Hello,

We supply contract sprayers who work terraced orchards, paddies and small plots that no tractor can reach. Today they carry knapsacks. We want a folding crop-spraying drone for them, and expect to sell 20,000 a year.

It has to lift 20 kg of liquid and spray at least 5 L/min. It must hover for five minutes with a full tank and land with a fifth of its charge left. Two people load it, so it may weigh at most 35 kg without liquid. Folded, it rides in a pickup on a floor space of 1.3 × 1.1 m under an 850 mm cover. One person must fold it, and take out the tank and the battery, without tools.

Our field chargers serve 14-cell lithium packs of 51.8 V. Spray tips are held by the usual 11/16-16 screw caps, which every farm shop stocks.

Landings are rough: it must take a touchdown at 1 m/s with a full tank and not stay bent. It meets pesticide, liquid fertiliser, dust and sun, and is hosed down every evening. It should hold its height over the crop and notice trees, in spray mist and at dusk too.

We want to buy it for about 5,500 euros, with one battery.

The maker we have in mind builds farm and light aircraft equipment. It has machining, welding, forging, tube bending, press work, composite lay-up, foundry and plastics shops and electronics assembly, and the usual suppliers of rubber, motors and fasteners.

Kind regards

## Design

## What 55 kg in the air asks for

At the brief's limits the craft weighs 35 + 20 = 55 kg, or 540 N. Three cases size it:

- **Full thrust.** I want at least 1.4 times the weight, about 760 N.
- **Touchdown.** 55 kg at 1 m/s brings ½ × 55 × 1² = 27.5 J.
- **Folding.** Everything must lie within 1.3 × 1.1 m and 850 mm.

## Layout choices

| Question | Chosen | Alternatives and why they lose |
|---|---|---|
| Rotors | Six of 838 mm | Four of the same disc area need 838 × √1.5 = 1,026 mm, and one lost motor loses the craft. Eight of 726 mm add two motors, controllers and arms to the price. |
| Tank | Sunk through the frame | The same 420 mm of tank and cap on the 494 mm deck tops out at 914 mm. Shorter legs bring the side nozzles, now about 210 mm up, into the stubble. |
| Folding | Sideways, on leaning pins | Folded straight down, 653 mm from pin to motor meets the ground, as the side pins stand about 470 mm up. |
| Arm tubes | Aluminium | Carbon saves about 0.5 kg over six tubes, which a 5,500 euro price can't carry. |
| Sensing | Turning radar and radar altimeter | Cameras alone are blind in mist and at dusk. |

The side motors stand at X ±434 and Y ±835 mm, the end motors at X ±756. Front and rear side discs then clear each other by 867 − 838 = 29 mm.

## Lift, torque and current

One rotor lifts an estimated 79 N at 2,600 rpm and 129 N at 3,300 rpm. Six give 774 N, 1.43 times the limit weight.

The motor makes 60 / (2π × 75) = 0.127 N·m/A. Full thrust at 40 A takes 5.1 N·m, against 5 rated and 5.9 peak, so it is for short bursts. The battery then gives 6 × 40 = 240 A; plug and protection module are rated 300 A, the cells 18 × 20 = 360 A.

Hover at 55 kg needs 90 N a rotor: 20 A × (90/79)^1.5 = 24 A each, 146 A in all. Four fifths of 18 Ah last 5.9 minutes.

The lift presses the lower 6001 bearing against a shoulder in the motor base. The blades hang on 8 mm shoulder screws, with a bronze bush in each eye against roughly 2.2 kN of centrifugal pull.

## An arm that folds and doesn't rattle

Where the 36 × 1.5 mm tube leaves its tongue, a side arm bends with 129 N × 519 mm = 67 N·m. Over 1,346 mm³ that is 50 MPa; 6061-T6 yields near 276. A touchdown at 12 g pulls a 2.5 kg arm down with 294 N, which makes 113 MPa.

The two arms of one side are longer than the gap between their pins, so upright pins would make them collide. Each pin leans 13°: one arm rises as it folds, the other sinks.

The tongue lies in a slotted fork. A sleeve on an M45 × 3 thread draws its cone over the fork's nose and takes up the play. Six turns run it back 18 mm, past the 14 mm overlap.

Disc springs press two friction cones into the tongue with 950 N, for about 8 N·m. A 2.5 kg arm with all its weight at the motor needs 24.5 × 0.653 × sin 13° = 3.6 N·m.

## A moulded frame with metal load paths

The frames are tubs of filled nylon with 4 mm walls. An arm's root moment of 129 × 0.691 = 89 N·m, over about 50 mm from deck to belly, becomes 1.8 kN. A 2.5 mm belly plate takes the pull. At touchdown 294 N bends the root the other way, with 4.1 kN of pull in the nylon deck; deck and fork have to be worked out for that. The fork's four spigots reach through the wall to a backing plate, so the screws clamp metal on metal. Two box rails join the frames and carry the tank.

## Legs that must spring back

Each leg takes 6.9 J. If its 434 mm free length bends sideways alone, M = √(6 × 6,900 × 71,000 × 3,754 / 434) = 159 N·m. The standing weight adds 15. Over 375 mm³ that is about 460 MPa. 6061 would stay bent; 7075-T6 yields near 500, so only the legs are 7075. The peak is about 1,600 N a foot, or 12 g, which I also use for what hangs on the craft.

That holds for four feet at once. If one skid lands first, a leg may take up to 13.8 J: with twice the standing weight on it too, √2 × 159 + 2 × 15 = 255 N·m, or 680 MPa. Thicker leg tubes, with sockets and clamps to match, are needed before release.

## Spray line

Four pumps of 1.5 L/min feed sixteen tips through a four-channel meter and eight valves. The tips pass 16 × 0.39 = 6.2 L/min at 3 bar. Booms are 316 tube, because liquid stands in them.

Hoses of 8 mm run outside the arms, where a leak shows. Power harnesses run inside the frame and the tubes, those to the front arms through the rails, and past the hinge screw on the inner side of the fold.

## Pieces and processes

At 20,000 craft a year, moulds and dies pay for themselves. They ask for draft and even walls; accurate seats are cut afterwards.

| Pieces | Material | Process |
|---|---|---|
| Frames, blades, brace clamps, tees, hinge bushes | PA6-GF30 | Injection moulding; the arm roots are drilled in one jig |
| Lock sleeve | PA6-GF30 | Moulding, thread chased |
| Forks, motor mounts, bells, controller covers, leg sockets, module cases | A380 | Die casting; seats machined |
| Arm tubes, rods, skids, braces, rails | 6061-T6 | Sawn, drilled in jigs |
| Legs | 7075-T6 | The same |
| Motor base, tongue | 6061-T6 | Turning; the tongue is also milled |
| Belly plate, module lid | 6061-T6, 5052-H32 | Pierced and blanked |
| Spray bars and booms | 316 | Sawn, drilled |
| Tank, cap | HDPE, PP | Blow moulding, injection moulding |
| Covers, nose, pump tray, radome | ASA, for sunlight | Injection moulding |
| Battery case and lid, power tray | PC-ABS V0, for fire | Injection moulding |
| Gaskets | EPDM, foam | Die cutting |

Stators, magnet rings, bearings, cells, pumps, meter, valves, nozzles, radar scanner, antennas and connectors are bought.

## Building and servicing it

Forks and backing plates go on the frames, rails join them, and belly plates close them. The chassis then goes onto the finished landing gear. Arms are built on the bench and plug in at the fold. Pumps, meter and camera come as one tray on four screws. Blades go on last.

The battery lifts out after two turn buttons. The tank lifts out after four index plungers, with its hose and sensor lead unplugged.

## Check against the brief

| Target | Verdict |
|---|---|
| 20 kg of liquid | With all six rotors turning, thrust suffices by estimate; the tank should hold about 20.9 L. To be tested |
| 5 L/min | 6 L/min by pump rating; to be tested against the tips' pressure |
| Five minutes with a fifth left | 5.9 by estimate; to be tested |
| 35 kg without liquid | Met only as drawn, by estimate: the pieces add up to about 31.1 kg, and leads and hoses to about 1.6 kg, so the design mass is 32.7 kg. That leaves 2.3 kg for stronger motors, thicker legs and blade holders, whose mass isn't known yet |
| 1.3 × 1.1 m folded | Not secured yet: by calculation about 0.99 m wide and 1.27 m long, but only with blade holders that still have to be drawn. The lower rotors' hubs fold to 436 mm from the middle, and their blade tips reach 206 mm further at the rear and 193 mm at the front. Parked 6° less squarely across the ends, the blades would make it 1.34 m. The tips pass about 20 mm under the end arms |
| 850 mm | Met: 732 mm over the cap's vent |
| No tools to fold or to remove tank and battery | Met for folding (sleeves turned by hand, then about 18 N at a side motor) and the battery (two turn buttons). The tank's locks open by hand; pulling its hose off the barb by hand is to be tested, and its sensor's lead still needs a plug |
| 51.8 V, 14 cells; 11/16-16 caps | Met: 14 × 3.7 = 51.8 V; nozzle threads of 17.46 × 1.588 mm. Which plug the chargers have is to be asked of the buyer |
| 1 m/s touchdown | Not shown: about 460 of 500 MPa in the legs on four feet, to be tested, but up to 680 on one skid, which calls for thicker legs |
| Chemicals, dust, sun, hosing | To be tested |
| Height and trees | To be tested; the legs stand in the radar's view, and the blind angles behind them have to be worked out |
| 5,500 euros | Not costed; the parts, with one battery, must be priced before release. Aluminium tube, a moulded frame and die castings serve it |

A switch on the handset answers the fourth of these weak spots; the first and third stay open, and the second must be cured:

- The nylon frame gives: at full thrust a motor may rise 6 to 11 mm by it. Either the arm roots get stiffer, or the flight control must be shown to stay steady with it.
- With one motor lost and its opposite throttled, four rotors lift 516 N, less than the limit weight. The craft must come down at once. For a landing instead of a fall, each rotor must lift more than 540 / 4 = 135 N, with a reserve for steering, and the flight control must let the heading go, as four rotors can't hold it and keep the craft level. The motors for that, with blades, speed controllers and fuses to match, have to be worked out and may add mass.
- The rotors have no brake, so folded blades need slip-on holders on the road. These aren't in the model yet, and must also keep the lower rotors at their parking angle.
- There is no wired emergency stop; the battery's button cuts the supply, but it lies among the rotors. So the pilot's handset has a guarded switch that stops all six by radio.

The landing on four rotors is missed: the model below doesn't have the motors for it, and that holds up its release.

design.py (build123d, millimetres) builds the pieces and their assembly, and ends with product, the parts list, where each made piece names the folder of its shop programs. Its other words: bodies: what moves as one, the first standing still; joins: how the copies of a body hold; joints: a tree, each at 0 in the pose drawn; stops: copies that meet at the end of a range; followers: pushed along until they touch; cables: drawn only; order: each copy with the way it comes from, and how far; show: about six seconds of the product at work; carries: the load of its use; yearly: how many are made in a year; spec: the ratings, loads, sizes and flows of such a product; drives: what moves each axis; tools: tool points with their payload; balances: it walks, flies, swims or balances. Part 1 of 4:

FILE: design.py
"""Six-rotor folding crop sprayer. X points to the nose, Y to the left."""
import functools
import math

from build123d import *


X, Y, Z = Vector(1, 0, 0), Vector(0, 1, 0), Vector(0, 0, 1)
BOTH = (1, -1)
CUT = Mode.SUBTRACT
PITCH = {3: 0.5, 4: 0.7, 5: 0.8, 6: 1}


def sin(angle):
    return math.sin(math.radians(angle))


def cos(angle):
    return math.cos(math.radians(angle))


def tan(angle):
    return math.tan(math.radians(angle))


def pair(x, y):
    return [(x, y), (x, -y)]


def corners(x, y):
    return pair(x, y) + pair(-x, y)


def both_sides(points):
    return [*points, *((x, -y) for x, y in points[::-1])]


def around(radius, count, start=0):
    return [(radius * cos(start + 360 * k / count), radius * sin(start + 360 * k / count)) for k in range(count)]


def hole(at, along, d, depth, **more):
    return dict(at=tuple(at), along=tuple(along), d=d, depth=depth, **more)


def tapped(at, along, size, length):
    return hole(at, along, size - PITCH[size], length + 3 * PITCH[size], tap=size, tap_depth=length)


def cross_hole(at, along, d, width):
    """A hole right through something of that width, whose middle is at."""
    return hole(Vector(at) - along * (width / 2 + 1), along, d, width + 4)


def facet(point, heading, lean):
    """The plane of a facet: a point on it, the way it faces about Z, and how far it looks up."""
    return Plane(point, (-sin(heading), cos(heading), 0), (cos(heading) * cos(lean), sin(heading) * cos(lean), sin(lean)))


# ---- Frame. Its pieces face +X, with z = 0 at the frame's lower rim; the rear ones are turned round.
FRAME_Z, DECK, FRAME_WALL, FRAME_EDGE = 444, 50, 4, 6
FRAME_START = 120
SIDE_ROOT, SIDE_HEADING, SIDE_RISE, SIDE_REACH = (186, 190, 25), 69, 1, 691
END_ROOT, END_RISE, END_REACH = (310, 0, 60), 6, 448
FRAME_FACETS = (((FRAME_START, 0, 0), 180, 1), ((FRAME_START, 160, 0), 159, 1), (SIDE_ROOT, SIDE_HEADING, SIDE_RISE),
                ((235, 172, 0), 36, 1), ((306, 0, 0), 0, 1), ((0, 0, DECK), 0, 90), ((0, 0, -20), 0, -90))
HUMP_Y, HUMP_TOP = 53, 89
HUMP_FACETS = ((END_ROOT, 0, END_RISE), ((0, HUMP_Y, DECK), 90, 1), ((257, 0, DECK), 180, 35),
               ((0, 0, HUMP_TOP), 0, 90), ((0, 0, -12), 0, -90))
RAIL_Y, RAIL_W, RAIL_H, RAIL_WALL, RAIL_R, RAIL_HALF = 136, 28, DECK - FRAME_WALL, 2, 2.5, 214
RAIL_SCREWS, RAIL_SLEEVE = (138, 202), (7.5, 5.5, DECK)  # the sleeves take the screws' load through the hollow rail
RAIL_PORT, RAIL_PORT_D = 171, 26  # way of the side harnesses
RAIL_DROPS = (-6, 20)  # where the leads of the radar and the level sensor come out
RIB, RIB_X, RIB_Y = 3, 229, 113
WELL_X, WELL_L, WELL_W = 176, 98.8, 216.8  # it guides the battery onto its socket
BELLY_WELL = (97.6, 215.6)  # 0.3 a side round the tapering battery, as in the deck
FRONT_POSTS = {(138, 70): 0, (138, -70): 0, (268, 95): 219, (268, -95): 141}  # each with the way to the cover's wall
REAR_POSTS, RIM_POSTS = pair(258, 90), pair(291, 62)
POST_D, POST_PILOT, SMALL_PILOT = 9, 3.4, 2.8
DECK_PORTS, DECK_PORT_D = pair(245, 57), 22
SOCKET_X, SOCKET_SIZE, SOCKET_SCREW_Y, SOCKET_FLOAT = 240, (16, 68), 47, 1  # the socket hangs in two rubber mounts
MOUNT_HOLE, MOUNT_LIP = 7, 2.5
BELLY_T, BELLY_PORT, BELLY_PORT_D = 2.5, (178, 166.2), 20
BELLY_RIM = [(FRAME_START, 160), (138, 208.5), (235, 171.5), (306, 74), (306, 54), (316, 54)]
BELLY_WINDOW = [(236, 76), (262, 76), (296, 44)]
MAST_AT, MAST_H = (172, 168), 53
LATCH_AT, LATCH_STUD, LATCH_H, LATCH_TURN = (166, 127), 6.2, 7.5, 140
DETENT_AT, DETENT_D, DETENT_L, DETENT_BALL, DETENT_DIP, DETENT_GAP = 10, 4, 5, 3, 0.5, 0.3  # a sprung ball keeps each latch shut

# ---- Covers and trays
COVER_WALL, TRAY_WALL, COVER_EDGE, EAR, TRAY_DEPTH = 2, 2.5, 8, 2.5, 66
HOOD_FACETS = (((146, 0, DECK), 180, 4), ((0, 124, DECK), 90, 6), ((235, 124, DECK), 39, 6), ((284, 0, DECK), 0, 6),
               ((148, 0, 92), 180, 65), ((0, 0, 127), 0, 90), ((0, 119, 92), 90, 58), ((232, 120, 92), 39, 50),
               ((0, 0, 30), 0, -90))
SNOUT_FACETS = (((0, 58, DECK), 90, 2), ((250, 0, 123), 0, 81), ((370, 0, DECK), 0, 5), ((236, 0, 118), 180, 45),
                ((200, 0, DECK), 180, 2), ((0, 0, 35), 0, -90))
REAR_COVER_TOP = 95
REAR_COVER_FACETS = (((191, 0, DECK), 180, 3), ((0, 160, DECK), 90, 5), ((228, 166, DECK), 36, 5), ((302, 0, DECK), 0, 3),
                     ((0, 157, 80), 90, 60), ((0, 0, REAR_COVER_TOP), 0, 90), ((0, 0, 30), 0, -90))
PUMP_TRAY_FACETS = (((300, 0, 0), 0, -3), ((146, 0, 0), 180, -3), ((0, RIB_Y + 1, 0), 90, -3), ((235, 124, 0), 39, -3),
                    ((0, 0, -TRAY_DEPTH), 0, -90), ((0, 0, 20), 0, 90))
POWER_TRAY_FACETS = (((RIB_X - 1, 0, 0), 180, -2), ((0, RIB_Y - 1, 0), 90, -3), ((228, 166, 0), 36, -3), ((301, 0, 0), 0, -3),
                     ((0, 0, -TRAY_DEPTH), 0, -90), ((0, 0, 20), 0, 90))
NOSE_FACETS = (((58, 0, -20), 0, -6), ((0, 0, -12), 0, 84), ((0, 0, -92), 0, -88), ((0, 60, 0), 88, 0), ((-20, 0, 0), 180, 0))
NOSE_SCREWS = [(24, -43), (-24, -43)]
LAMP_D, LAMP_SPOTS, LAMP_LEAD_DOWN = 20, [(36, -45), (-36, -45)], 10
CAMERA_DOWN, CAMERA_SCREW_Y = 47, 14

# ---- Fold joint. X runs along the arm; the fork starts at the frame, the tongue and the sleeve at the pin.
PIN_X, PIN_D, PIN_ROLL, FOLD = 38, 8, 13, 100  # the pin leans, so that folded arms lie over one another
FLANGE, FLANGE_W, FORK_SCREWS = 8, 84, corners(34, 14)
FORK_SPIGOT = 9.3  # four reach through the frame's wall, so that the screws clamp metal on metal
BARREL_D, BARREL_BORE, FORK_BORE, FORK_R, FORK_FLAT, SLOT_CORNER = 38, 28, 38.1, 25, 23.5, 6
CONE_FROM, CONE_TO, CONE_R, CONE_TIP_R = 52, 66, 24.2, 22.7
SLOT_END = PIN_X - (BARREL_D / 2 - FORK_R * cos(FOLD)) / sin(FOLD)  # the folded tongue stops here
LOCK_THREAD, LOCK_PITCH, LOCK_TURNS, THREAD_FROM, THREAD_TO = 45, 3, 6, 68, 106  # M45 x 3
SLEEVE_TO, SLEEVE_RIBS = 100, 12
TONGUE_TAIL, TONGUE_TO, TONGUE_NECK = 11, 134, 41
TONGUE_BOLT = SLEEVE_TO + LOCK_PITCH * LOCK_TURNS + 3.5  # its head keeps the sleeve on the thread
WINDOW_TO, WINDOW_H, TAIL_CHAMFER = 24, 20, 0.8  # the folded harness takes the inner corner through a window in the tongue
ARM_PLUG_X, ARM_SOCKET_X, ARM_SOCKET_D = 30, 54, 32
# Disc springs press two cones, keyed in the fork, into the tongue with 950 N: 8 N m of friction holds the arm where it is put
BUSH_FLATS, BUSH_PLAY, BUSH_R, BUSH_ANGLE, BUSH_TIP, BUSH_NECK = 18, 0.2, 8.9, 30, 14, 19.1
PIN_L, PIN_WASHER_T, PIN_SPRING = 55, 1.6, 5
BUSH_TOP, BUSH_APEX = (PIN_L - PIN_WASHER_T - PIN_SPRING) / 2, BUSH_NECK - BUSH_R / tan(BUSH_ANGLE)
BACKING_W, BACKING_T, BACKING_TOP, HARNESS_PORT, HOSE_PORT, HOSE_PORT_Z = 80, 10, 20, 24, 10, -38
SIDE_FOOT_Y, END_FOOT_Y = 21, 33  # screws that tie each backing plate to the belly plate
TUBE_D, TUBE_WALL, TUBE_SEAT, BOND = 36, 1.5, 60, 0.15
HARNESS_D, HARNESS_AT, BUNG_T = 8, (6, -9), 5

# ---- Motor pod. z = 0 is the arm's axis, X points outward.
POD_R, POD_DEPTH, POD_DECK = 56, 27, 3.5
TUBE_STOP, MOUNT_R, MOUNT_PAD, MOUNT_BOLTS = 61, 21.5, 23, (-78, -106)
LENS_Z, LENS_D = -15, 12
COVER_SCREWS, ESC_SCREWS = corners(41, 27.5), [(37, 0), *pair(-18, 33)]
GASKET, SQUEEZED = 1, 0.8
DECK_GROMMET, DECK_GROMMET_D, SINK_GROMMET, SINK_GROMMET_D = 41, 10, (-47, 5.5), 6
SINK_Z, SINK_T, FIN_PITCH, FIN_H, SINK_BOSS = -POD_DEPTH - SQUEEZED, 3, 11, 8, 19
ESC_R, BOARD_T, PAD_T = 43, 1.6, 0.5
SUPPLY_PLUG, MOTOR_PLUG, POD_PLUG_T = (-38, 0, 24, 18), (4, 31, 28, 21), 8.5  # place, length and width of the connectors under the deck
MOTOR_SCREWS = around(22.5, 4, 45)  # four M4 on a 45 mm circle
BASE_R, BASE_FLANGE, BASE_TOP, PILOT, SPIGOT_R = 27.5, 7, 40, 2, 17
SHAFT_D, BEARING_D, BEARING_W, BEARING_SEAT = 12, 28, 8, 27.98  # sealed bearing 6001 in an N7 seat
STATOR_D, STATOR_BORE, STATOR_H, STATOR_Z, SLOTS, POLES = 100, 76, 15, 9, 36, 40
RING_R, RING_Z, RING_H = 54, 8, 17
BELL_RIM, BELL_TOP, BELL_WEB, WINDOW_Z = 4, 61, 3, 50
SHAFT_HEAD_D, SHAFT_HEAD, SHAFT_END, SHAFT_PRESS, RETAINER_T = 16, 3, 1 - PILOT, 0.02, 2  # the retainer has 1 mm of draw
BEARING_SPACER = (15, 12.2, BASE_TOP + PILOT - 2 * BEARING_W)  # it keeps the retainer screw's load off the balls
PIVOT_R, PIVOT_D, ROOT_R, ROOT_T, WASHER_T, BLADE_SWING = 30, 8, 16, 10, 1, 93
BLADE_BUSH_D, WASHER_D, ROOT_WALL, ROOT_WEB = 12, 28, 4, 4.5
CLAMP_T, CLAMP_BLOCK, CLAMP_END, CLAMP_SCREW_Y = 3.2, (PIVOT_R - ROOT_R - 1, 19), (44, 11), 13.5
BLADE_SPRING = 0.8  # fitted height of the wave washer under each blade
BLADE_Z, CLAMP_GAP = BLADE_SPRING + WASHER_T + ROOT_T / 2, BLADE_SPRING + ROOT_T + 2 * WASHER_T
# A rotor lifts 79 N at 2,600 rpm (25 A in the phases, 20 A from the battery), and 129 N at 3,300 rpm (40 A)
ROTOR_D, ROTOR_PITCH, CONING, CAMBER = 838, 229, 3, 0.06
# Blade stations: distance from the pivot, leading edge, trailing edge, thickness, share of the full twist
BLADE_ROWS = ((24, 14, -14, 5.6, 0), (36, 14.5, -15, 5.6, 0.05), (52, 17, -25, 5.6, 0.4), (72, 21, -41, 5.5, 0.8), (96, 24, -52, 5.5, 1),
              (130, 24, -51, 5.2, 1), (175, 22, -46, 4.8, 1), (225, 20, -39, 4.2, 1), (275, 17, -32, 3.6, 1),
              (320, 14, -26, 3, 1), (355, 11, -22, 2.5, 1), (376, 7, -19, 2.1, 1), (ROTOR_D / 2 - PIVOT_R, 0, -16, 1.6, 1))

# ---- Spray bars
ROD_D, ROD_WALL, BOOM_D, BOOM_WALL, THIN_WALL = 12, 2, 16, 0.5, 1
ROD_INBOARD, BRACKET_Z, BRACKET_RIM, BRACKET_W, ROD_SEAT = 145, -44, -16, 36, 20
BAR_DROP, BAR_NOZZLE, BAR_VALVE = 234, 130, -36
BOOM_DROP, BOOM_NOZZLES, BOOM_VALVE = 194, (95, 230), 128
NOZZLE_SEAT, NOZZLE_DROP, BOOM_PORT = 8, 19, 6
ORIFICE = 0.65  # sixteen tips pass the pumps' 6 L/min at 2.8 bar
NOZZLE_THREAD, NOZZLE_PITCH, NOZZLE_GRIP = 17.46, 1.588, 6  # 11/16-16, the usual thread of sprayer caps
CLIP_AT = {SIDE_REACH: (250, 380), END_REACH: (290,)}

# ---- Landing gear
LEG_D, LEG_WALL, BRACE_D, BRACE_Z = 20, 1.5, 14, 188
LEG_TOP, LEG_FOOT = Vector(168, RAIL_Y, FRAME_Z - BELLY_T), Vector(344, 256, 13.5)
LEG_UP = (LEG_TOP - LEG_FOOT).normalized()
LEG_SPAN, LEG_ANGLE = (LEG_TOP - LEG_FOOT).length, LEG_UP.get_angle(-X)
BRACE_UP = (BRACE_Z - LEG_FOOT.Z) / LEG_UP.Z
BRACE_AT = LEG_FOOT + LEG_UP * BRACE_UP
FOOT_START, FOOT_SEAT, FOOT_WALL, CLAMP_PLAY = 29, 30, 3, 0.2
FOOT_WAYS, FOOT_BOLT = (X, X.rotate(Axis.Z, LEG_ANGLE)), FOOT_START + FOOT_SEAT / 2
LEG_SHORT, LEG_BOLT, LEG_SOCKET_L, LEG_SOCKET_R, LEG_PLATE = 5.5, 28, 44, 14, 7
TEE_WALL, TEE_SEAT, TEE_FLOOR = 2.5, 20, 1.5
PAD_L, PAD_WALL = 30, 3.5

# ---- Tank. z = 0 is the shoulder that lies on the rails. It is blown between halves that part along Y.
TANK_PLAY = 2  # a side, to ribs and guides, for the scatter and the swelling of a blown tank
TANK_Z, TANK_WALL, TANK_EDGE, TANK_Y = FRAME_Z + RAIL_H, 2.5, 16, RAIL_Y + RAIL_W / 2 - TANK_PLAY
SUMP_X, SUMP_Y, TANK_RIB_Y = 116, 119, 80
FRONT_SWEEP, REAR_SWEEP = 1, 12  # the sump's back is a wedge, so that it passes the frames' ribs one way round only
GRIP_FROM, GRIP_TO, GRIP_LEDGE, GRIP_ROOF, GRIP_DEPTH = -52, 80, 21, 58, 25  # a hand lifts at the roof of each recess, and the locks bear on its ledge
TANK_TOP_FACETS = (((0, RAIL_Y - RAIL_W / 2 + RAIL_R, 0), 90, -89), ((0, TANK_Y, 0), 90, 0), ((-119, 0, 0), 179, 0), ((-84, TANK_Y, 0), 135, 0),
                   ((-119, 0, 200), 178, 40), ((0, 0, 217), 90, 89), ((0, TANK_Y, 165), 90, 42), ((62, 0, 217), 2, 53),
                   ((143, 0, 0), 1, 0), ((143, 0, 76), 1.5, -24), ((84, TANK_Y, 0), 50, 0))
FUNNEL_FRONT, FUNNEL_CORNER = ((SUMP_X, 0, -110), 2, -44), ((92, 92, -120), 45, -50)
TANK_SUMP_FACETS = (((0, SUMP_Y, 0), 90, 0), ((-SUMP_X, 0, 0), 180 - REAR_SWEEP, 0), ((SUMP_X, 0, 0), FRONT_SWEEP, 0), ((0, 0, 60), 0, 90), ((0, 0, -178), 90, -89),
                    ((-85, SUMP_Y, 0), 135, 0), ((85, SUMP_Y, 0), 45, 0),
                    FUNNEL_FRONT, FUNNEL_CORNER, ((-110, 0, -120), 178, -46), ((0, SUMP_Y, -120), 90, -50), ((-90, 92, -120), 135, -50))
NECK_X, NECK_D, NECK_TOP = -34, 138, 232.5
CAP_THREAD, CAP_LEAD, CAP_LUGS, CAP_PLAY = 144, 6, 4, 0.4  # a coarse thread that the moulds form: whole on the neck, as four lugs in the cap
THREAD_FOOT, THREAD_FLANK, NECK_ARC, LUG_ARC, NECK_THREAD_DOWN = 3, 15, 450, 40, 6
CAP_H, CAP_WALL, CAP_RIBS, SCREEN_LIP, VENT_D = 22, 3, 24, 1.5, 10
CAP_SEAL, CAP_SEAL_GAP, CAP_COLLAR_D, SCREEN_D, SCREEN_RIM = 2, 1.6, 18, 131, NECK_D
LUG_Z = -2 * CAP_SEAL_GAP - SCREEN_LIP - NECK_THREAD_DOWN - THREAD_FOOT + ((CAP_THREAD - NECK_D) / 2 + CAP_PLAY) * tan(THREAD_FLANK)  # flank on flank
LUG_TURNS = [360 * (k + 0.5) / CAP_LUGS - 180 for k in range(CAP_LUGS)]
OUTLET_D, SENSOR_D = 20, 10
GUIDES_X, GUIDE_RIVET_Z, GUIDE_T = (-20, 56), 15, 3
TANK_LOCK_D, TANK_LOCK_SEAT, TANK_PIN_D, TANK_PIN_OUT = 10, 10, 5, 10  # index plunger M10 x 1
TANK_LOCK_Y = RAIL_H / 2 + GRIP_LEDGE + TANK_PIN_D / 2 + 1

# ---- Radar. z = 0 is the underside of its base.
RADAR_Z, RADAR_R, RADAR_PLATE, RADAR_POST, RADAR_TOP, BRIM_R = 222, 80, 2.5, 26, 85, 98
RADAR_POST_R = 74
RADAR_POSTS, RADAR_LEGS, SCANNER_SCREWS = around(RADAR_POST_R, 4, 45), pair(0, 18), pair(0, 15)
BRIM_TOP = RADAR_POST + COVER_WALL
RADOME_GASKET, COLLAR_H, COLLAR_D = 3, 2, 6.5  # radome and scanner squeeze a foam gasket down to the brim's collars
SCANNER_SEAT_D, SCANNER_SEAT_WALL, GASKET_PLAY = 37.5, 1.4, 0.25  # the scanner stands on a ring as high as the collars
RADOME_Z = BRIM_TOP + COLLAR_H
RADOME_FLANGE = RADOME_Z + COVER_WALL
RADOME_FOOT, RADOME_LEAN = 68, 19
RADAR_LEAD = (-110, 39)  # heading and height of the lead's hole
RADOME_PORT_D, RADOME_GROOVE, RADAR_BREATHER = 8, 1.5, (-40, 0)  # the wall spreads the grommet's groove
ALTIMETER_LEAD = 13

# ---- Battery. z = 0 is the deck, in the middle of the well.
PACK_L, PACK_W, PACK_DEPTH, PACK_WALL, PACK_R, LID_H, HEAD_H = 98, 216, 175, 2.5, 8, 32, 26
PACK_FOOT_X, PACK_FOOT_H = 40, 4
CELLS, CELL_T, CELL_W, CELL_H = 14, 14, 84, 162
THIN_PAD, THICK_PAD, PAD_SQUEEZE = (72, 190, 5), (38, 130, 10), 0.3  # foam beds the cells on all sides and lets them swell
CELL_Z, SIDE_PAD_Z, END_PAD_Z, END_PAD_X = PACK_WALL - PACK_DEPTH + THIN_PAD[2] * (1 - PAD_SQUEEZE), -106, -75, 21
CELL_TOP, CELLS_Y = CELL_Z + CELL_H, [(k - (CELLS - 1) / 2) * CELL_T for k in range(CELLS)]
TAB_X, BRAID_W = 30, 16  # each cell has a tab at +X and one at -X
MANAGER_X, MANAGER_H = 10, 14
MANAGER_TERMINAL_Y, SENSE_PLUG_Y, PACK_LOOP_Y, PACK_LOOP_Z = 60, 70, 102, 25  # the cells' leads reach the manager in loops
HANDLE_Y, HANDLE_H, BUTTON_AT, GAUGE_AT, LID_FLANGE = 62, 19, (-28, 84), (-38, 0), 3
TROUGH, TROUGH_DEPTH, LATCH_FINGER = (56, 96), 16, LID_FLANGE + 0.3
MANAGER_TOP = LID_H - TROUGH_DEPTH - PACK_WALL
CONTACT_Y, SOCKET_H, SOCKET_FLANGE, GUIDE_PIN_Y, GUIDE_PIN_D, PLUG_TAIL_W = 12, 14, 8, 28, 5, 43
SOCKET_SEAT = -FRAME_WALL - MOUNT_LIP

# ---- Electronics and pumps
CASE_AT, CASE_L, CASE_W, CASE_H, CASE_FLOOR, CASE_LIFT, CASE_LID = (192, 54), 80, 72, 24, 2.5, MOUNT_LIP, 1.5
BREATHER_AT, BREATHER_D = (-28, 0), 3  # the barometer's way to the open air
LINK_X, LINK_W, LINK_H = 6, 48, 14
CASE_SCREWS, CASE_EARS, CASE_PORT_Z, CASE_PORT_D = corners(35, 31), pair(0, 43), 15, 12
MODULE_BOARD, MODULE_SCREWS, MODULE_BOARD_Z = (70, 52), corners(30, 21), 8.5
POWER_X, POWER_BOARD, POWER_SCREWS, POWER_Z, POWER_T = 263, (58, 132), [*corners(24, 61), (22, 0), (-22, 0)], -56, 2
DAM_Y, DAM_TOP, POWER_DRAIN = 68, POWER_Z + POWER_T + 3, (244, 79)  # the board is potted between two dams, and the tray drains beside them
PUMP_X, PUMPS_Y, PUMP_SCREW_X, PUMP_AXIS, PUMP_PAD = 213, (-66, -22, 22, 66), 25, 20, 2
METER_X, METER_SCREW_Y, MANIFOLD_X = 273, 34, 164
TRAY_FLOOR = TRAY_WALL - TRAY_DEPTH
# Where the leads meet each board
ESC_SUPPLY, ESC_PHASES, ESC_BUS, ESC_VALVES = pair(-35, 7), [(-13, y) for y in (17, 0, -17)], (-26, -26), (-26, 26)
POWER_TERMINALS, POWER_TERMINAL_D, POWER_OUTLETS = [(-9, 0), (9, 0)], 7.5, [(x, y) for y in (30, -30) for x in (-19, 0, 19)]
POWER_FEEDS = {"flight": (-10, -62), "service": (10, -62), "spray": (-9, 60), "radar": (11, 61)}
MODULE_FEED = (29, 0)
FLIGHT_PLUGS = {"link": (30, -12.4), "lamps": (30, 12), "position": [(-3, 14), (-3, -21)]}
SPRAY_PLUGS = {"pumps": [(19, y) for y in (-15, -5, 5, 15)], "meter": (28, -12.5), "level": (28, 12.5)}
PUMP_Z = TRAY_FLOOR + PUMP_PAD

# ---- Places
FRONT, TURNED = Pos(0, 0, FRAME_Z), Rot(0, 0, 180)
REAR = TURNED * FRONT
FRONT_BELLY, REAR_BELLY = (end * Pos(0, 0, -BELLY_T) for end in (FRONT, REAR))
END_WALL = Pos(END_ROOT) * Rot(0, -END_RISE, 0)
SIDE_WALLS = [Pos(SIDE_ROOT[0], s * SIDE_ROOT[1], SIDE_ROOT[2]) * Rot(0, 0, s * SIDE_HEADING) * Rot(0, -SIDE_RISE, 0) for s in BOTH]
# Where the backing plates stand on the belly plate
SIDE_SOLE, END_SOLE = (Rot(0, rise, 0) * Pos((root[2] - 6) * tan(rise) - BACKING_T / 2, 0, FRAME_WALL * sin(rise) - root[2])
                       for root, rise in ((SIDE_ROOT, SIDE_RISE), (END_ROOT, END_RISE)))
SIDE_FEET, END_FEET = ([sole * Pos(0, s * y) for s in BOTH] for sole, y in ((SIDE_SOLE, SIDE_FOOT_Y), (END_SOLE, END_FOOT_Y)))
BACKING_FEET = [wall * Pos(-FRAME_WALL, 0, 0) * foot for wall, feet in zip((*SIDE_WALLS, END_WALL), (SIDE_FEET, SIDE_FEET, END_FEET)) for foot in feet]
NOSE_FACE = facet(*NOSE_FACETS[0]).location
CAMERA_SEAT = facet(*PUMP_TRAY_FACETS[0]).location * Pos(0, -CAMERA_DOWN)
OUTLET_SEAT = facet(FUNNEL_FRONT[0], -FUNNEL_FRONT[1], FUNNEL_FRONT[2]).location * Pos(-20, -52)
SENSOR_SEAT = Rot(0, 0, -90) * facet(*FUNNEL_CORNER).location * Pos(-6, -28)
RADOME_PORT = Rot(0, 0, RADAR_LEAD[0]) * facet((RADOME_FOOT - (RADAR_LEAD[1] - RADOME_FLANGE) * tan(RADOME_LEAN), 0, RADAR_LEAD[1]), 0, RADOME_LEAN).location
LEG_PLANE = Plane(LEG_TOP, -X + LEG_UP * LEG_UP.X, -LEG_UP)  # Z runs down the front left leg
LEG_PLATE_PLANE = Plane(LEG_PLANE.location.inverse() * Pos(sum(RAIL_SCREWS) / 2, RAIL_Y, LEG_TOP.Z) * Rot(180, 0, 0))


def spot(place, x=0, y=0, z=0):
    return (place * Pos(x, y, z)).position


def way(place, direction):
    return spot(place, *direction) - place.position


# ---- Holes that are drilled
def root_holes(wall):
    inward = way(wall, -X)
    return [hole(spot(wall), inward, HARNESS_PORT, FRAME_WALL + 1), *(hole(spot(wall, 0, y, z), inward, FORK_SPIGOT + 0.2, FRAME_WALL + 1) for y, z in FORK_SCREWS)]


def backing_holes(feet):
    return [hole((0, 0, 0), -X, HARNESS_PORT, BACKING_T + 9), *(tapped((0, y, z), -X, 5, BACKING_T + 2) for y, z in FORK_SCREWS),
            *(tapped(spot(foot), way(foot, Z), 5, 11) for foot in feet)]


def tube_span(reach):
    return PIN_X + TONGUE_TO - TUBE_SEAT, reach - TUBE_STOP


def tube_holes(reach):
    return [cross_hole((PIN_X + TONGUE_BOLT, 0, 0), Z.rotate(Axis.X, PIN_ROLL), 4.2, TUBE_D), *(cross_hole((reach + x, 0, 0), Z, 4.2, TUBE_D) for x in MOUNT_BOLTS)]


def tee_floor(through):
    """How far from the crossing the branch tube of a tee ends."""
    return through / 2 + TEE_FLOOR


def tee_holes(through, branch):
    return [cross_hole(Y * (tee_floor(through) + TEE_SEAT / 2), Z, 3.1, branch + 2 * TEE_WALL)]


CROSS_TEE, BOOM_TEE = (BRACE_D, BRACE_D), (BOOM_D, ROD_D)
BRACE_START = (tee_floor(LEG_D) + BRACE_D / 2 * cos(LEG_ANGLE)) / sin(LEG_ANGLE)
BRACE_HALF, CROSS_HALF, SKID_HALF = BRACE_AT.X - BRACE_START, BRACE_AT.Y - tee_floor(BRACE_D), LEG_FOOT.X - FOOT_START
SIDE_ROD = (-BRACKET_Z - ROD_SEAT, BAR_DROP - tee_floor(BOOM_D))
END_ROD = (SINK_T - SINK_Z, BOOM_DROP - tee_floor(BOOM_D))
SINK_BOLT = SINK_T + FIN_H + 3.5
# Cut tubes, along X: diameter, wall, start, end, holes
TUBES = {
    "side tube": (TUBE_D, TUBE_WALL, *tube_span(SIDE_REACH), tube_holes(SIDE_REACH)),
    "end tube": (TUBE_D, TUBE_WALL, *tube_span(END_REACH), tube_holes(END_REACH)),
    "leg": (LEG_D, LEG_WALL, FOOT_START, LEG_SPAN - LEG_SHORT, [cross_hole(X * x, Z, 4.2, LEG_D) for x in (FOOT_BOLT, BRACE_UP, LEG_SPAN - LEG_BOLT)]),
    "skid": (LEG_D, LEG_WALL, -SKID_HALF, SKID_HALF, [cross_hole(X * s * (SKID_HALF - FOOT_SEAT / 2), Z, 4.2, LEG_D) for s in BOTH]),
    "brace": (BRACE_D, THIN_WALL, -BRACE_HALF, BRACE_HALF, [cross_hole(X * s * (BRACE_HALF - TEE_SEAT / 2), Z, 3.1, BRACE_D) for s in BOTH]),
    "cross tube": (BRACE_D, THIN_WALL, -CROSS_HALF, CROSS_HALF, [cross_hole(X * s * (CROSS_HALF - TEE_SEAT / 2), Z, 3.1, BRACE_D) for s in BOTH]
                   + [cross_hole(X * y, Z, 4.2, BRACE_D) for x, y in RADAR_LEGS]),
    "side rod": (ROD_D, ROD_WALL, *SIDE_ROD, [cross_hole(X * x, Y, 3.1, ROD_D) for x in (SIDE_ROD[0] + ROD_SEAT / 2, SIDE_ROD[1] - TEE_SEAT / 2)]),
    "end rod": (ROD_D, ROD_WALL, *END_ROD, [cross_hole(X * (SINK_BOLT - SINK_Z), Y, 3.1, ROD_D), cross_hole(X * (END_ROD[1] - TEE_SEAT / 2), Z, 3.1, ROD_D)]),
    "side bar": (BOOM_D, BOOM_WALL, -BAR_NOZZLE - NOZZLE_SEAT, BAR_NOZZLE + NOZZLE_SEAT,
                 [hole((s * BAR_NOZZLE, 0, -BOOM_D / 2), Z, BOOM_PORT, 4) for s in BOTH] + [hole((BAR_VALVE, 0, BOOM_D / 2), -Z, BOOM_PORT, 4)]),
    "end boom": (BOOM_D, BOOM_WALL, -BOOM_NOZZLES[1] - NOZZLE_SEAT, BOOM_NOZZLES[1] + NOZZLE_SEAT,
                 [hole((s * x, 0, -BOOM_D / 2), Z, BOOM_PORT, 4) for s in BOTH for x in BOOM_NOZZLES] + [hole((s * BOOM_VALVE, 0, BOOM_D / 2), -Z, BOOM_PORT, 4) for s in BOTH]),
}
REAR_FRAME_HOLES = [*(h for wall in (END_WALL, *SIDE_WALLS) for h in root_holes(wall)),
                    hole(spot(END_WALL, 0, 0, HOSE_PORT_Z), way(END_WALL, -X), HOSE_PORT, FRAME_WALL + 2)]
FRONT_FRAME_HOLES = REAR_FRAME_HOLES + [hole(spot(END_WALL, 0, y, z), way(END_WALL, -X), 4.5, FRAME_WALL + 2) for y, z in NOSE_SCREWS]
RAIL_HOLES = ([cross_hole((s * x, 0, 0), Z, RAIL_SLEEVE[0] + 0.1, RAIL_H) for s in BOTH for x in RAIL_SCREWS]
              + [cross_hole((x, 0, 0), Z, 10, RAIL_H) for x in RAIL_DROPS] + [hole((s * RAIL_PORT, RAIL_W / 2, 0), -Y, RAIL_PORT_D, 10) for s in BOTH]
              + [hole((x, RAIL_W / 2, s * GUIDE_RIVET_Z), -Y, 4.1, 6) for x in GUIDES_X for s in BOTH])
BACKING_HOLES = backing_holes(SIDE_FEET)
END_BACKING_HOLES = [*backing_holes(END_FEET), hole((0, 0, HOSE_PORT_Z), -X, HARNESS_PORT, BACKING_T + 9),
                     *(tapped((0, y, z), -X, 4, BACKING_T + 2) for y, z in NOSE_SCREWS)]
FORK_HOLES = [cross_hole((PIN_X, 0, 0), -Z, BUSH_FLATS, 2 * FORK_FLAT)]
TONGUE_HOLES = [cross_hole((TONGUE_BOLT, 0, 0), Z, 4.2, TONGUE_NECK)]
MOUNT_HOLES = ([cross_hole((x, 0, 0), Z, 4.2, 2 * MOUNT_PAD) for x in MOUNT_BOLTS] + [tapped((x, y, -POD_DEPTH), Z, 3, 8) for x, y in COVER_SCREWS]
               + [hole((POD_R, 0, LENS_Z), -X, LENS_D, 8)])
SINK_HOLES = [cross_hole((0, 0, -SINK_BOLT), Y, 3.1, 18), *(tapped((x, y, 0), -Z, 3, 6) for x, y in ESC_SCREWS)]
BASE_HOLES = [tapped((x, y, 0), Z, 4, BASE_FLANGE + 1.5) for x, y in MOTOR_SCREWS]
BELL_HOLES = ([tapped((s * PIVOT_R, 0, BELL_TOP), -Z, 6, 16) for s in BOTH] + [tapped((0, s * CLAMP_SCREW_Y, BELL_TOP), -Z, 4, 13) for s in BOTH])
BRACKET_HOLES = [cross_hole((-ROD_INBOARD, 0, BRACKET_Z + ROD_SEAT / 2), Y, 3.1, BRACKET_W)]
LEG_SOCKET_HOLES = ([hole((0, 0, LEG_SOCKET_L), -Z, LEG_D + 0.1, LEG_SOCKET_L + 18), cross_hole((0, 0, LEG_BOLT), Y, 4.2, 2 * LEG_SOCKET_R)]
                    + [tapped(LEG_PLATE_PLANE.from_local_coords((x - sum(RAIL_SCREWS) / 2, 0, 0)), LEG_PLATE_PLANE.z_dir, 5, LEG_PLATE + 2) for x in RAIL_SCREWS])
TANK_HOLES = [hole(spot(seat), way(seat, -Z), d + 0.5, 10) for seat, d in ((OUTLET_SEAT, OUTLET_D), (SENSOR_SEAT, SENSOR_D))]
PUMP_TRAY_HOLES = ([hole(spot(CAMERA_SEAT), way(CAMERA_SEAT, -Z), 8, 6)]
                   + [hole(spot(CAMERA_SEAT, s * CAMERA_SCREW_Y), way(CAMERA_SEAT, -Z), 3.4, 5) for s in BOTH]
                   + [hole(spot(CAMERA_SEAT, u, CAMERA_DOWN - LAMP_LEAD_DOWN), way(CAMERA_SEAT, -Z), 8, 6) for u, v in LAMP_SPOTS])
GUIDE_HOLES = [hole((0, TANK_LOCK_Y, TANK_LOCK_SEAT), -Z, TANK_LOCK_D - 1, TANK_LOCK_SEAT + 5, tap=TANK_LOCK_D, pitch=1, tap_depth=TANK_LOCK_SEAT + 2)]
RADAR_BASE_HOLES = [tapped((x, y, RADAR_POST), -Z, 3, 8) for x, y in RADAR_POSTS]
RADOME_HOLES = [hole(spot(RADOME_PORT), way(RADOME_PORT, -Z), RADOME_PORT_D, 4)]
CASE_HOLES = ([tapped((x, y, CASE_H), -Z, 3, 8) for x, y in CASE_SCREWS] + [tapped((x, y, MODULE_BOARD_Z), -Z, 3, 5.2) for x, y in MODULE_SCREWS]
              + [hole((CASE_L / 2, 0, CASE_PORT_Z), -X, CASE_PORT_D, 8)])


# ---- Features that many pieces use
def outline(points, plane=Plane.XY, radius=0):
    """A sketch of straight sides, with its corners rounded."""
    if sum(a[0] * b[1] - b[0] * a[1] for a, b in zip(points, [*points[1:], points[0]])) < 0:
        points = points[::-1]
    with BuildSketch(plane) as sketch:
        Polygon(*points, align=None)
        if radius:
            fillet(sketch.vertices(), radius)
    return sketch.sketch


def panel(length, width, radius, at=(0, 0, 0), plane=Plane.XY):
    """A sketch of a rectangle with round corners."""
    return outline([(at[0] + i * length / 2, at[1] + j * width / 2) for i, j in ((1, 1), (-1, 1), (-1, -1), (1, -1))], plane.offset(at[2]), radius)


def turned(profile, axis=Axis.Z, mode=Mode.ADD):
    """Revolves (radius, place on the axis) points about Z or X."""
    half = outline(profile, Plane.XZ) if axis == Axis.Z else outline([(x, -r) for r, x in profile])
    revolve(half, axis, mode=mode)


def boss(at, d, height, draft=0, along=Z, mode=Mode.ADD):
    """A round boss, or a cored hole, that narrows by its draft."""
    base = Plane(at, z_dir=along)
    add(Solid.make_cone(d / 2, d / 2 - height * tan(draft), height, base) if draft else Solid.make_cylinder(d / 2, height, base), mode=mode)


def block(xs, ys, zs, mode=Mode.ADD):
    add(Solid.make_box(*(abs(b - a) for a, b in (xs, ys, zs)), Plane((min(xs), min(ys), min(zs)))), mode=mode)


def drill(holes):
    """Drilled holes with their points; threads stand at the major diameter."""
    for h in holes:
        r, top = h.get("ream", h["d"]) / 2, h.get("tap", 0) / 2
        mouth = [(top, 0), (top, h["tap_depth"]), (r, h["tap_depth"])] if top else [(r, 0)]
        if "countersink" in h:
            mouth = [(h["countersink"] / 2, 0), (r, h["countersink"] / 2 - r)]
        half = outline([(0, 0), *mouth, (r, h["depth"]), (0, h["depth"] + 0.6 * r)], Plane.XZ).face()
        add(Plane(h["at"], z_dir=h["along"]) * Solid.revolve(half, 360, Axis.Z), mode=CUT)


@functools.cache
def facetted(facets, edge, inset=0):
    """A body bounded by facets and their mirror images across XZ, with all edges rounded; with inset, the room inside a wall."""
    core = Solid.make_box(1200, 1200, 1200, Plane((-600, -600, -600)))
    for (x, y, z), heading, lean in facets:
        for side in BOTH if heading % 180 else (1,):
            core = core.split(facet((x, side * y, z), side * heading, lean).offset(-edge), Keep.BOTTOM)
    return core.solid().offset_3d(None, edge - inset).solid()


def ears(posts, z, up):
    """Screw ears round a rim."""
    for (x, y), heading in posts.items():
        with BuildSketch(Plane.XY.offset(z)) as ear:
            with Locations(Pos(x, y) * Rot(0, 0, heading) * Pos(7, 0)):
                SlotCenterToCenter(14, 13)
            with Locations((x, y)):
                Circle(2.3, mode=CUT)
        extrude(ear.sketch, up * EAR)


def screw_well(floor, along, depth, within):
    """A hollow pillar from a cover's face down to the piece that it is screwed to."""
    add(Solid.make_cone(6.5, 6.5 + depth * tan(1), depth, Plane(floor, z_dir=along)) & within)
    boss(Vector(floor) + along * EAR, 9.5, depth, -1, along, CUT)
    boss(floor, 4.6, EAR, 0, along, CUT)


def ring(outside, bore, height):
    with BuildPart() as part:
        with BuildSketch():
            Circle(outside / 2)
            Circle(bore / 2, mode=CUT)
        extrude(amount=height)
    return part.part


def mirrored(piece):
    with BuildPart() as part:
        add(piece.mirror(Plane.XZ))
    return part.part


# ---- Frame
def post_hole(x, y, waist):
    """Two tapered pins meet halfway up."""
    for side in BOTH:
        boss((x, y, DECK / 2), waist, DECK / 2 + BELLY_T, -0.5, Z * side, CUT)


def end_frame(sweep):
    """What the front and the rear frame share: a tub that is open below, with a hump for the end arm."""
    with BuildPart() as part:
        add(facetted(FRAME_FACETS, FRAME_EDGE))
        add(facetted(HUMP_FACETS, FRAME_EDGE))
        add(facetted(FRAME_FACETS, FRAME_EDGE, FRAME_WALL), mode=CUT)
        add(facetted(HUMP_FACETS, FRAME_EDGE, FRAME_WALL), mode=CUT)
        split(bisect_by=Plane.XY)
        start = FRAME_START + FRAME_WALL / 2
        extrude(panel(RIB, 2 * RIB_Y, 0, (RIB_X, 0, RAIL_H)), -RAIL_H, taper=0.5)
        for side in BOTH:
            extrude(panel(RIB_X + 3 - start, RIB, 0, ((RIB_X + 3 + start) / 2, side * RIB_Y, RAIL_H)), -RAIL_H, taper=0.5)
            extrude(panel(16, RAIL_W + 1.2, 0, (start, side * RAIL_Y, 0)), RAIL_H, taper=0.6, mode=CUT)
            guide = SUMP_X - (TANK_RIB_Y - RIB / 2) * tan(sweep) + TANK_PLAY  # a rib that guides the tank
            extrude(panel(start - guide, RIB, 0, ((start + guide) / 2, side * TANK_RIB_Y, 0)), 40, taper=0.5)
            for x in RAIL_SCREWS:
                boss((x, side * RAIL_Y, DECK), RAIL_SLEEVE[0] + 0.3, FRAME_WALL, 1, -Z, CUT)
        for side, (x, y) in zip(BOTH, RIM_POSTS):
            boss((x, y, RAIL_H), POST_D, RAIL_H, 0.5, -Z)
            extrude(panel(17, RIB, 0, (8.5, 0, 0), Plane(Pos(x, y, RAIL_H) * Rot(0, 0, side * 36))), -RAIL_H, taper=0.5)
            post_hole(x, y, 4.1)
    return part.part


def posts(places):
    """Posts that take a cover's screw from above and a tray's from below."""
    for x, y in places:
        boss((x, y, RAIL_H), POST_D, RAIL_H + BELLY_T * (x < RIB_X), 0.5, -Z)  # the inner ones reach through the belly plate's well
        post_hole(x, y, POST_PILOT - 0.3)


def make_front_frame(blank=False):
    with BuildPart() as part:
        add(end_frame(FRONT_SWEEP))
        posts(FRONT_POSTS)
        for x, y in DECK_PORTS:
            boss((x, y, DECK), DECK_PORT_D, FRAME_WALL, 1, -Z, CUT)
        for x, y in pair(*CASE_AT):
            for dx, dy in CASE_EARS:
                boss((x + dx, y + dy, RAIL_H), 8, 9, 1, -Z)
                boss((x + dx, y + dy, DECK), SMALL_PILOT + 0.1, 13, 0.5, -Z, CUT)
        if not blank:
            drill(FRONT_FRAME_HOLES)
    return part.part


def make_rear_frame(blank=False):
    with BuildPart() as part:
        add(end_frame(REAR_SWEEP))
        posts(REAR_POSTS)
        extrude(panel(WELL_L, WELL_W, PACK_R, (WELL_X, 0, RAIL_H - 1)), FRAME_WALL + 1, taper=1, mode=CUT)
        extrude(panel(*(size + 2 * SOCKET_FLOAT for size in SOCKET_SIZE), 4, (SOCKET_X, 0, RAIL_H)), FRAME_WALL, taper=-1, mode=CUT)
        for at, d in ((MAST_AT, 10.6), ((SOCKET_X, SOCKET_SCREW_Y), MOUNT_HOLE + 0.2)):
            for x, y in pair(*at):
                boss((x, y, DECK), d, FRAME_WALL, 1, -Z, CUT)
        for side, (x, y) in zip(BOTH, pair(*LATCH_AT)):
            boss((x, y, DECK), LATCH_STUD, LATCH_H, 0.5)
            boss((x, y, RAIL_H), 2.3, FRAME_WALL + LATCH_H, mode=CUT)
            boss((x, y + side * DETENT_AT, RAIL_H), 2 * math.sqrt(DETENT_DIP * (DETENT_BALL - DETENT_DIP)), FRAME_WALL, mode=CUT)  # seat of the latch's ball
        if not blank:
            drill(REAR_FRAME_HOLES)
    return part.part


def make_belly_plate():
    """It closes a frame's tub from below, and takes the pull of the arms' bending; the deck takes the push."""
    with BuildPart() as part:
        with BuildSketch():
            add(outline(both_sides(BELLY_RIM), radius=4))
            add(outline(both_sides(BELLY_WINDOW), radius=6), mode=CUT)
            add(panel(*BELLY_WELL, PACK_R - 0.5, (WELL_X, 0, 0)), mode=CUT)
            for places, d in (([p for x in RAIL_SCREWS for p in pair(x, RAIL_Y)], 5.2), ([tuple(spot(p))[:2] for p in BACKING_FEET], 5.2),
                              ([*FRONT_POSTS, *REAR_POSTS, *RIM_POSTS], 4.4), (pair(*BELLY_PORT), BELLY_PORT_D)):
                with Locations(*places):
                    Circle(d / 2, mode=CUT)
        extrude(amount=BELLY_T)
    return part.part


def make_rail_sleeve():
    return ring(*RAIL_SLEEVE)


def make_rail():
    with BuildPart() as part:
        with BuildSketch(Plane.YZ):
            RectangleRounded(RAIL_W, RAIL_H, RAIL_R)
            RectangleRounded(RAIL_W - 2 * RAIL_WALL, RAIL_H - 2 * RAIL_WALL, RAIL_R - RAIL_WALL, mode=CUT)
        extrude(amount=RAIL_HALF, both=True)
        drill(RAIL_HOLES)
    return part.part


def backing_plate(sole, holes):
    with BuildPart() as part:
        extrude(panel(BACKING_T, BACKING_W, 0, (-BACKING_T / 2, 0, BACKING_TOP)), -HUMP_TOP)
        split(bisect_by=Plane(sole))
        drill(holes)
    return part.part


def make_backing_plate():
    return backing_plate(SIDE_SOLE, BACKING_HOLES)


def make_end_backing_plate():
    return backing_plate(END_SOLE, END_BACKING_HOLES)


# ---- Covers
def make_front_cover():
    with BuildPart() as part:
        add(facetted(HOOD_FACETS, COVER_EDGE))
        add(facetted(SNOUT_FACETS, COVER_EDGE))
        ears(FRONT_POSTS, DECK, 1)
        add(facetted(HOOD_FACETS, COVER_EDGE, COVER_WALL), mode=CUT)
        add(facetted(SNOUT_FACETS, COVER_EDGE, COVER_WALL), mode=CUT)
        split(bisect_by=Plane.XY.offset(DECK))
        # The front arm comes out through an arch, and folds through the open left corner.
        extrude(outline([(-29, 30), (-27, 94), (40, 94), (42, 30)], Plane.YZ.offset(350), 10), 30, mode=CUT)
        extrude(outline([(296, 70), (322, 24), (390, 24), (390, 70)], Plane.XY.offset(DECK - 5), 5), 82, taper=0.6, mode=CUT)
    return part.part


def make_rear_cover():
    with BuildPart() as part:
        add(facetted(REAR_COVER_FACETS, COVER_EDGE))
        add(facetted(REAR_COVER_FACETS, COVER_EDGE, COVER_WALL), mode=CUT)
        split(bisect_by=Plane.XY.offset(DECK))
        # It stands round the battery, the battery's head and the hump.
        extrude(panel(WELL_L + 6, WELL_W + 20, 6, (WELL_X, 0, DECK)), 50, taper=1, mode=CUT)
        extrude(panel(60, 86, 6, (SOCKET_X - 12, 0, DECK)), 50, taper=1, mode=CUT)
        extrude(outline([(-HUMP_Y - 2, 30), (-HUMP_Y - 1, HUMP_TOP + 0.5), (HUMP_Y + 1, HUMP_TOP + 0.5), (HUMP_Y + 2, 30)], Plane.YZ.offset(280), 5), 30, mode=CUT)
        for x, y in REAR_POSTS:
            screw_well((x, y, DECK), Z, 50, facetted(REAR_COVER_FACETS, COVER_EDGE, COVER_WALL / 2))
    return part.part


def make_nose():
    with BuildPart() as part:
        add(facetted(NOSE_FACETS, COVER_EDGE))
        add(facetted(NOSE_FACETS, COVER_EDGE, COVER_WALL), mode=CUT)
        split(bisect_by=Plane.YZ)
        # A notch takes the front fork.
        extrude(outline([(-5, 50), (70, 23), (70, -23), (-5, -50)], Plane(Pos(0, 0, -29) * Rot(0, 1, 0))), 40, mode=CUT)
        for y, z in NOSE_SCREWS:
            screw_well((0, y, z), X, 65, facetted(NOSE_FACETS, COVER_EDGE, COVER_WALL / 2))
        for u, v in LAMP_SPOTS:
            boss(spot(NOSE_FACE, u, v) + X * 4, LAMP_D + 0.4, 10, 1, -X, CUT)
        boss((50, 0, HOSE_PORT_Z), HOSE_PORT, 10, 0, X, CUT)
    return part.part


def make_pump_tray(blank=False):
    with BuildPart() as part:
        add(facetted(PUMP_TRAY_FACETS, COVER_EDGE))
        ears(FRONT_POSTS, 0, -1)
        add(facetted(PUMP_TRAY_FACETS, COVER_EDGE, TRAY_WALL), mode=CUT)
        split(bisect_by=Plane.XY, keep=Keep.BOTTOM)
        for x, y in [(PUMP_X + s * PUMP_SCREW_X, y) for y in PUMPS_Y for s in BOTH] + pair(METER_X, METER_SCREW_Y):
            boss((x, y, -TRAY_DEPTH), 3.4, TRAY_WALL, mode=CUT)
        for y, d in ((0, 16), (44, 8), (-44, 8)):  # the suction hose's way and two drains
            boss((MANIFOLD_X, y, -TRAY_DEPTH), d, TRAY_WALL + 1, mode=CUT)
        if not blank:
            drill(PUMP_TRAY_HOLES)
    return part.part


def make_power_tray():
    with BuildPart() as part:
        add(facetted(POWER_TRAY_FACETS, COVER_EDGE))
        add(facetted(POWER_TRAY_FACETS, COVER_EDGE, TRAY_WALL), mode=CUT)
        split(bisect_by=Plane.XY, keep=Keep.BOTTOM)
        for x, y in REAR_POSTS:
            screw_well((x, y, 0), -Z, TRAY_DEPTH + 4, facetted(POWER_TRAY_FACETS, COVER_EDGE, TRAY_WALL / 2))
        for x, y in POWER_SCREWS:
            boss((POWER_X + x, y, TRAY_FLOOR - 1), 6.5, POWER_Z - TRAY_FLOOR + 1, 1)
            boss((POWER_X + x, y, POWER_Z), 2.3, 8.5, 0, -Z, CUT)
        for side, (x, y) in zip(BOTH, pair(*POWER_DRAIN)):
            dam = outline([(side * (DAM_Y + dy), z) for dy, z in ((-0.2, -TRAY_DEPTH), (0, DAM_TOP), (1.4, DAM_TOP), (1.6, -TRAY_DEPTH))], Plane.YZ.offset(RIB_X))
            add(Solid.extrude(dam.face(), X * 80) & facetted(POWER_TRAY_FACETS, COVER_EDGE, TRAY_WALL / 2))
            boss((x, y, -TRAY_DEPTH), 8, TRAY_WALL + 1, mode=CUT)
    return part.part

def make_power_potting():
    """It buries the power board's copper and joints; only the plugs and the cans stand out."""
    with BuildPart() as part:
        block((RIB_X, RIB_X + 80), (-DAM_Y, DAM_Y), (TRAY_FLOOR - 1, DAM_TOP))
        add(facetted(POWER_TRAY_FACETS, COVER_EDGE, TRAY_WALL), mode=Mode.INTERSECT)
        add(make_power_tray(), mode=CUT)
        add(Pos(POWER_X, 0, POWER_Z) * make_power_board(), mode=CUT)
        for x, y in POWER_SCREWS:
            boss((POWER_X + x, y, POWER_Z + POWER_T + 2.45), 5.6, 15, 0, -Z, CUT)
        for x, y in POWER_TERMINALS:
            boss((POWER_X + x, y, POWER_Z), 9, DAM_TOP - POWER_Z, mode=CUT)
    return part.part


# ---- Fold joint
def make_fork(blank=False):
    nose, tip, half = PIN_X + CONE_FROM, PIN_X + CONE_TO, FORK_BORE / 2
    level = Plane((0, 0, 0), Y.rotate(Axis.X, -PIN_ROLL), X)
    with BuildPart() as part:
        extrude(outline([(FLANGE_W / 2, 20), (0, 28), (-FLANGE_W / 2, 20), (-FLANGE_W / 2, -20), (0, -28), (FLANGE_W / 2, -20)], level, 5), FLANGE, taper=2)
        turned([(0, FLANGE), (FORK_R + 1, FLANGE), (FORK_R + 0.07, FLANGE + 1), (CONE_R, nose), (CONE_TIP_R, tip), (0, tip)], Axis.X)
        for y, z in FORK_SCREWS:
            boss(level.from_local_coords((y, z, FLANGE)), 5.9, FLANGE, 2, -X, CUT)
            boss(level.from_local_coords((y, z, 0)), FORK_SPIGOT, FRAME_WALL, 2, -X)
            boss(level.from_local_coords((y, z, 0)), 5.9 - 2 * FLANGE * tan(2), FRAME_WALL, -2, -X, CUT)
        if blank:
            root, mouth = half - 1.3, half - 0.3
            turned([(0, 0), (root, 0), (mouth, tip), (0, tip)], Axis.X, CUT)
            extrude(outline([*pair(SLOT_END + 0.5, root - 0.1), *pair(tip + 10, 0.1 - mouth)], Plane.XZ, SLOT_CORNER), -30, mode=CUT)
        else:
            boss((0, 0, 0), FORK_BORE, tip, 0, X, CUT)
            extrude(outline([*pair(SLOT_END, half), *pair(tip + 10, -half)], Plane.XZ, SLOT_CORNER), -30, mode=CUT)
            with BuildSketch(Plane.XZ):  # flats for the hinge's washers
                with Locations(*pair(PIN_X, FORK_FLAT + 6)):
                    SlotCenterToCenter(16, 12)
            extrude(amount=15, both=True, mode=CUT)
            with BuildSketch():  # the bushes slide in it and can't turn
                with Locations((PIN_X, 0)):
                    RegularPolygon((BUSH_FLATS + BUSH_PLAY) / 2, 6, major_radius=False)
            extrude(amount=FORK_R + 1, both=True, mode=CUT)
    return part.part


def make_tongue():
    r, socket, floor = BARREL_D / 2, (TUBE_D + BOND) / 2, TONGUE_TO - TUBE_SEAT
    crest, neck, bore = LOCK_THREAD / 2, TONGUE_NECK / 2, BARREL_BORE / 2
    with BuildPart() as part:
        with BuildSketch():
            with BuildLine():
                tail = (-TONGUE_TAIL, math.sqrt(r ** 2 - TONGUE_TAIL ** 2))
                RadiusArc(tail, (0, r), r)
                Polyline((0, r), (THREAD_FROM, r), (THREAD_FROM, crest), (THREAD_TO - 2, crest), (THREAD_TO, neck), (TONGUE_TO - 0.5, neck),
                         (TONGUE_TO, neck - 0.5), (TONGUE_TO, socket + 0.5), (TONGUE_TO - 0.5, socket), (floor, socket),
                         (floor, ARM_SOCKET_D / 2), (ARM_SOCKET_X, ARM_SOCKET_D / 2), (ARM_SOCKET_X, bore),
                         (TAIL_CHAMFER - TONGUE_TAIL, bore), (-TONGUE_TAIL, bore + TAIL_CHAMFER), tail)
            make_face()
        revolve(axis=Axis.X)
        for side in BOTH:
            boss((0, 0, side * BUSH_NECK), 2 * BUSH_R, 10, BUSH_ANGLE, -side * Z, CUT)
        window = outline([*pair(WINDOW_TO, WINDOW_H / 2), *pair(-r, -WINDOW_H / 2)], Plane.XZ.offset(-r), SLOT_CORNER)
        extrude(window, r - BUSH_R, mode=CUT)
        drill(TONGUE_HOLES)
    return part.part


def make_lock_sleeve(blank=False):
    # The moulds have no unscrewing core, so its thread is chased after moulding
    minor = (LOCK_THREAD - LOCK_PITCH) / 2
    core = [(minor, THREAD_FROM), (minor - 0.3, SLEEVE_TO)] if blank else [(LOCK_THREAD / 2, SLEEVE_TO)]
    with BuildPart() as part:
        turned([(0, CONE_FROM), (27, CONE_FROM), (25.5, SLEEVE_TO - 1), (24.5, SLEEVE_TO), (0, SLEEVE_TO)], Axis.X)
        for y, z in around(26, SLEEVE_RIBS):
            boss((CONE_FROM, y, z), 5, 38, 1.5, X)
        turned([(0, CONE_FROM), (CONE_R, CONE_FROM), (CONE_TIP_R, CONE_TO), (LOCK_THREAD / 2, THREAD_FROM), *core, (0, SLEEVE_TO)], Axis.X, CUT)
    return part.part


def make_hinge_bush():
    """A friction cone with a hexagon that keys it in the fork. z = 0 is the arm's axis."""
    with BuildPart() as part:
        with BuildSketch(Plane.XY.offset(BUSH_NECK)):
            RegularPolygon(BUSH_FLATS / 2, 6, major_radius=False)
        extrude(amount=BUSH_TOP - BUSH_NECK, taper=0.5)
        split(bisect_by=Plane.YZ.offset(BUSH_R + 0.3), keep=Keep.BOTTOM)  # a flat on one corner keeps the gate clear of the fork
        boss((0, 0, BUSH_NECK), 2 * BUSH_R, BUSH_NECK - BUSH_TIP, BUSH_ANGLE, -Z)
        boss((0, 0, 0), PIN_D + 0.2, BUSH_TOP, mode=CUT)
    return part.part


def cut_tube(name):
    d, wall, start, end, holes = TUBES[name]
    with BuildPart() as part:
        with BuildSketch(Plane.YZ.offset(start)):
            Circle(d / 2)
            Circle(d / 2 - wall, mode=CUT)
        extrude(amount=end - start)
        drill(holes)
    return part.part


def make_side_tube():
    return cut_tube("side tube")


def make_end_tube():
    return cut_tube("end tube")


def make_tube_bung():
    """It shuts the pod off from the arm, round the harness."""
    with BuildPart() as part:
        with BuildSketch():
            Circle(TUBE_D / 2 - TUBE_WALL - 0.05)
            with Locations(HARNESS_AT):
                Circle(HARNESS_D / 2, mode=CUT)
        extrude(amount=BUNG_T)
    return part.part


# ---- Motor pod
def lead_port():
    """The window through which the harness leaves the tube for the pod."""
    with BuildPart() as part:
        with BuildSketch(Plane.YZ.offset(-TUBE_STOP - 1)):
            Circle(TUBE_D / 2 - TUBE_WALL)
            with Locations((0, -POD_DECK - 0.5)):
                Rectangle(TUBE_D, TUBE_D, align=(Align.CENTER, Align.MIN), mode=CUT)
        extrude(amount=14, taper=2)
    return part.part


def make_motor_mount(blank=False):
    mouth = -TUBE_STOP - TUBE_SEAT
    with BuildPart() as part:
        boss((mouth, 0, 0), 2 * MOUNT_R, TUBE_SEAT + 15, 0, X)
        extrude(outline([(3 - TUBE_STOP, 0), (2.4 - TUBE_STOP, 30), (0, 30), (0, 0)], Plane.XZ), 30, both=True, mode=CUT)  # room for the bell
        boss((0, 0, 0), 2 * POD_R, POD_DEPTH, 1, -Z)
        turned([(0, -POD_DECK), (POD_R - 5, -POD_DECK), (POD_R - 3.8, -POD_DECK - 1.2), (POD_R - 3, -POD_DEPTH), (0, -POD_DEPTH)], mode=CUT)
        for x, y in COVER_SCREWS:
            boss((x, y, -1), 8, POD_DEPTH - 1, 1.5, -Z)
            extrude(panel(5.5, 7.9, 0, (2.5, 0, 0), Plane((x, y, -1), (x, y, 0), -Z)), POD_DEPTH - 1, taper=1.5)
        add(lead_port(), mode=CUT)
        for x in MOUNT_BOLTS:
            for side in BOTH:
                boss((x, 0, side * (MOUNT_PAD - 4)), 11, 4, 5, Z * side)
        for x, y in MOTOR_SCREWS:
            boss((x, y, -POD_DECK), 4.8, POD_DECK, 2.5, mode=CUT)
        boss((DECK_GROMMET, 0, -POD_DECK), DECK_GROMMET_D + 0.3, POD_DECK, 2.5, mode=CUT)
        if blank:
            boss((0, 0, -POD_DECK), 2 * SPIGOT_R - 0.6, POD_DECK, 2, mode=CUT)
            boss((mouth, 0, 0), TUBE_D - 0.6, TUBE_SEAT - 0.5, 1, X, CUT)
        else:
            boss((0, 0, -POD_DECK), 2 * SPIGOT_R + 0.05, POD_DECK, mode=CUT)
            boss((mouth, 0, 0), TUBE_D + BOND, TUBE_SEAT, 0, X, CUT)
            boss((mouth, 0, 0), TUBE_D + BOND + 1, 1, 45, X, CUT)
            drill(MOUNT_HOLES)
    return part.part
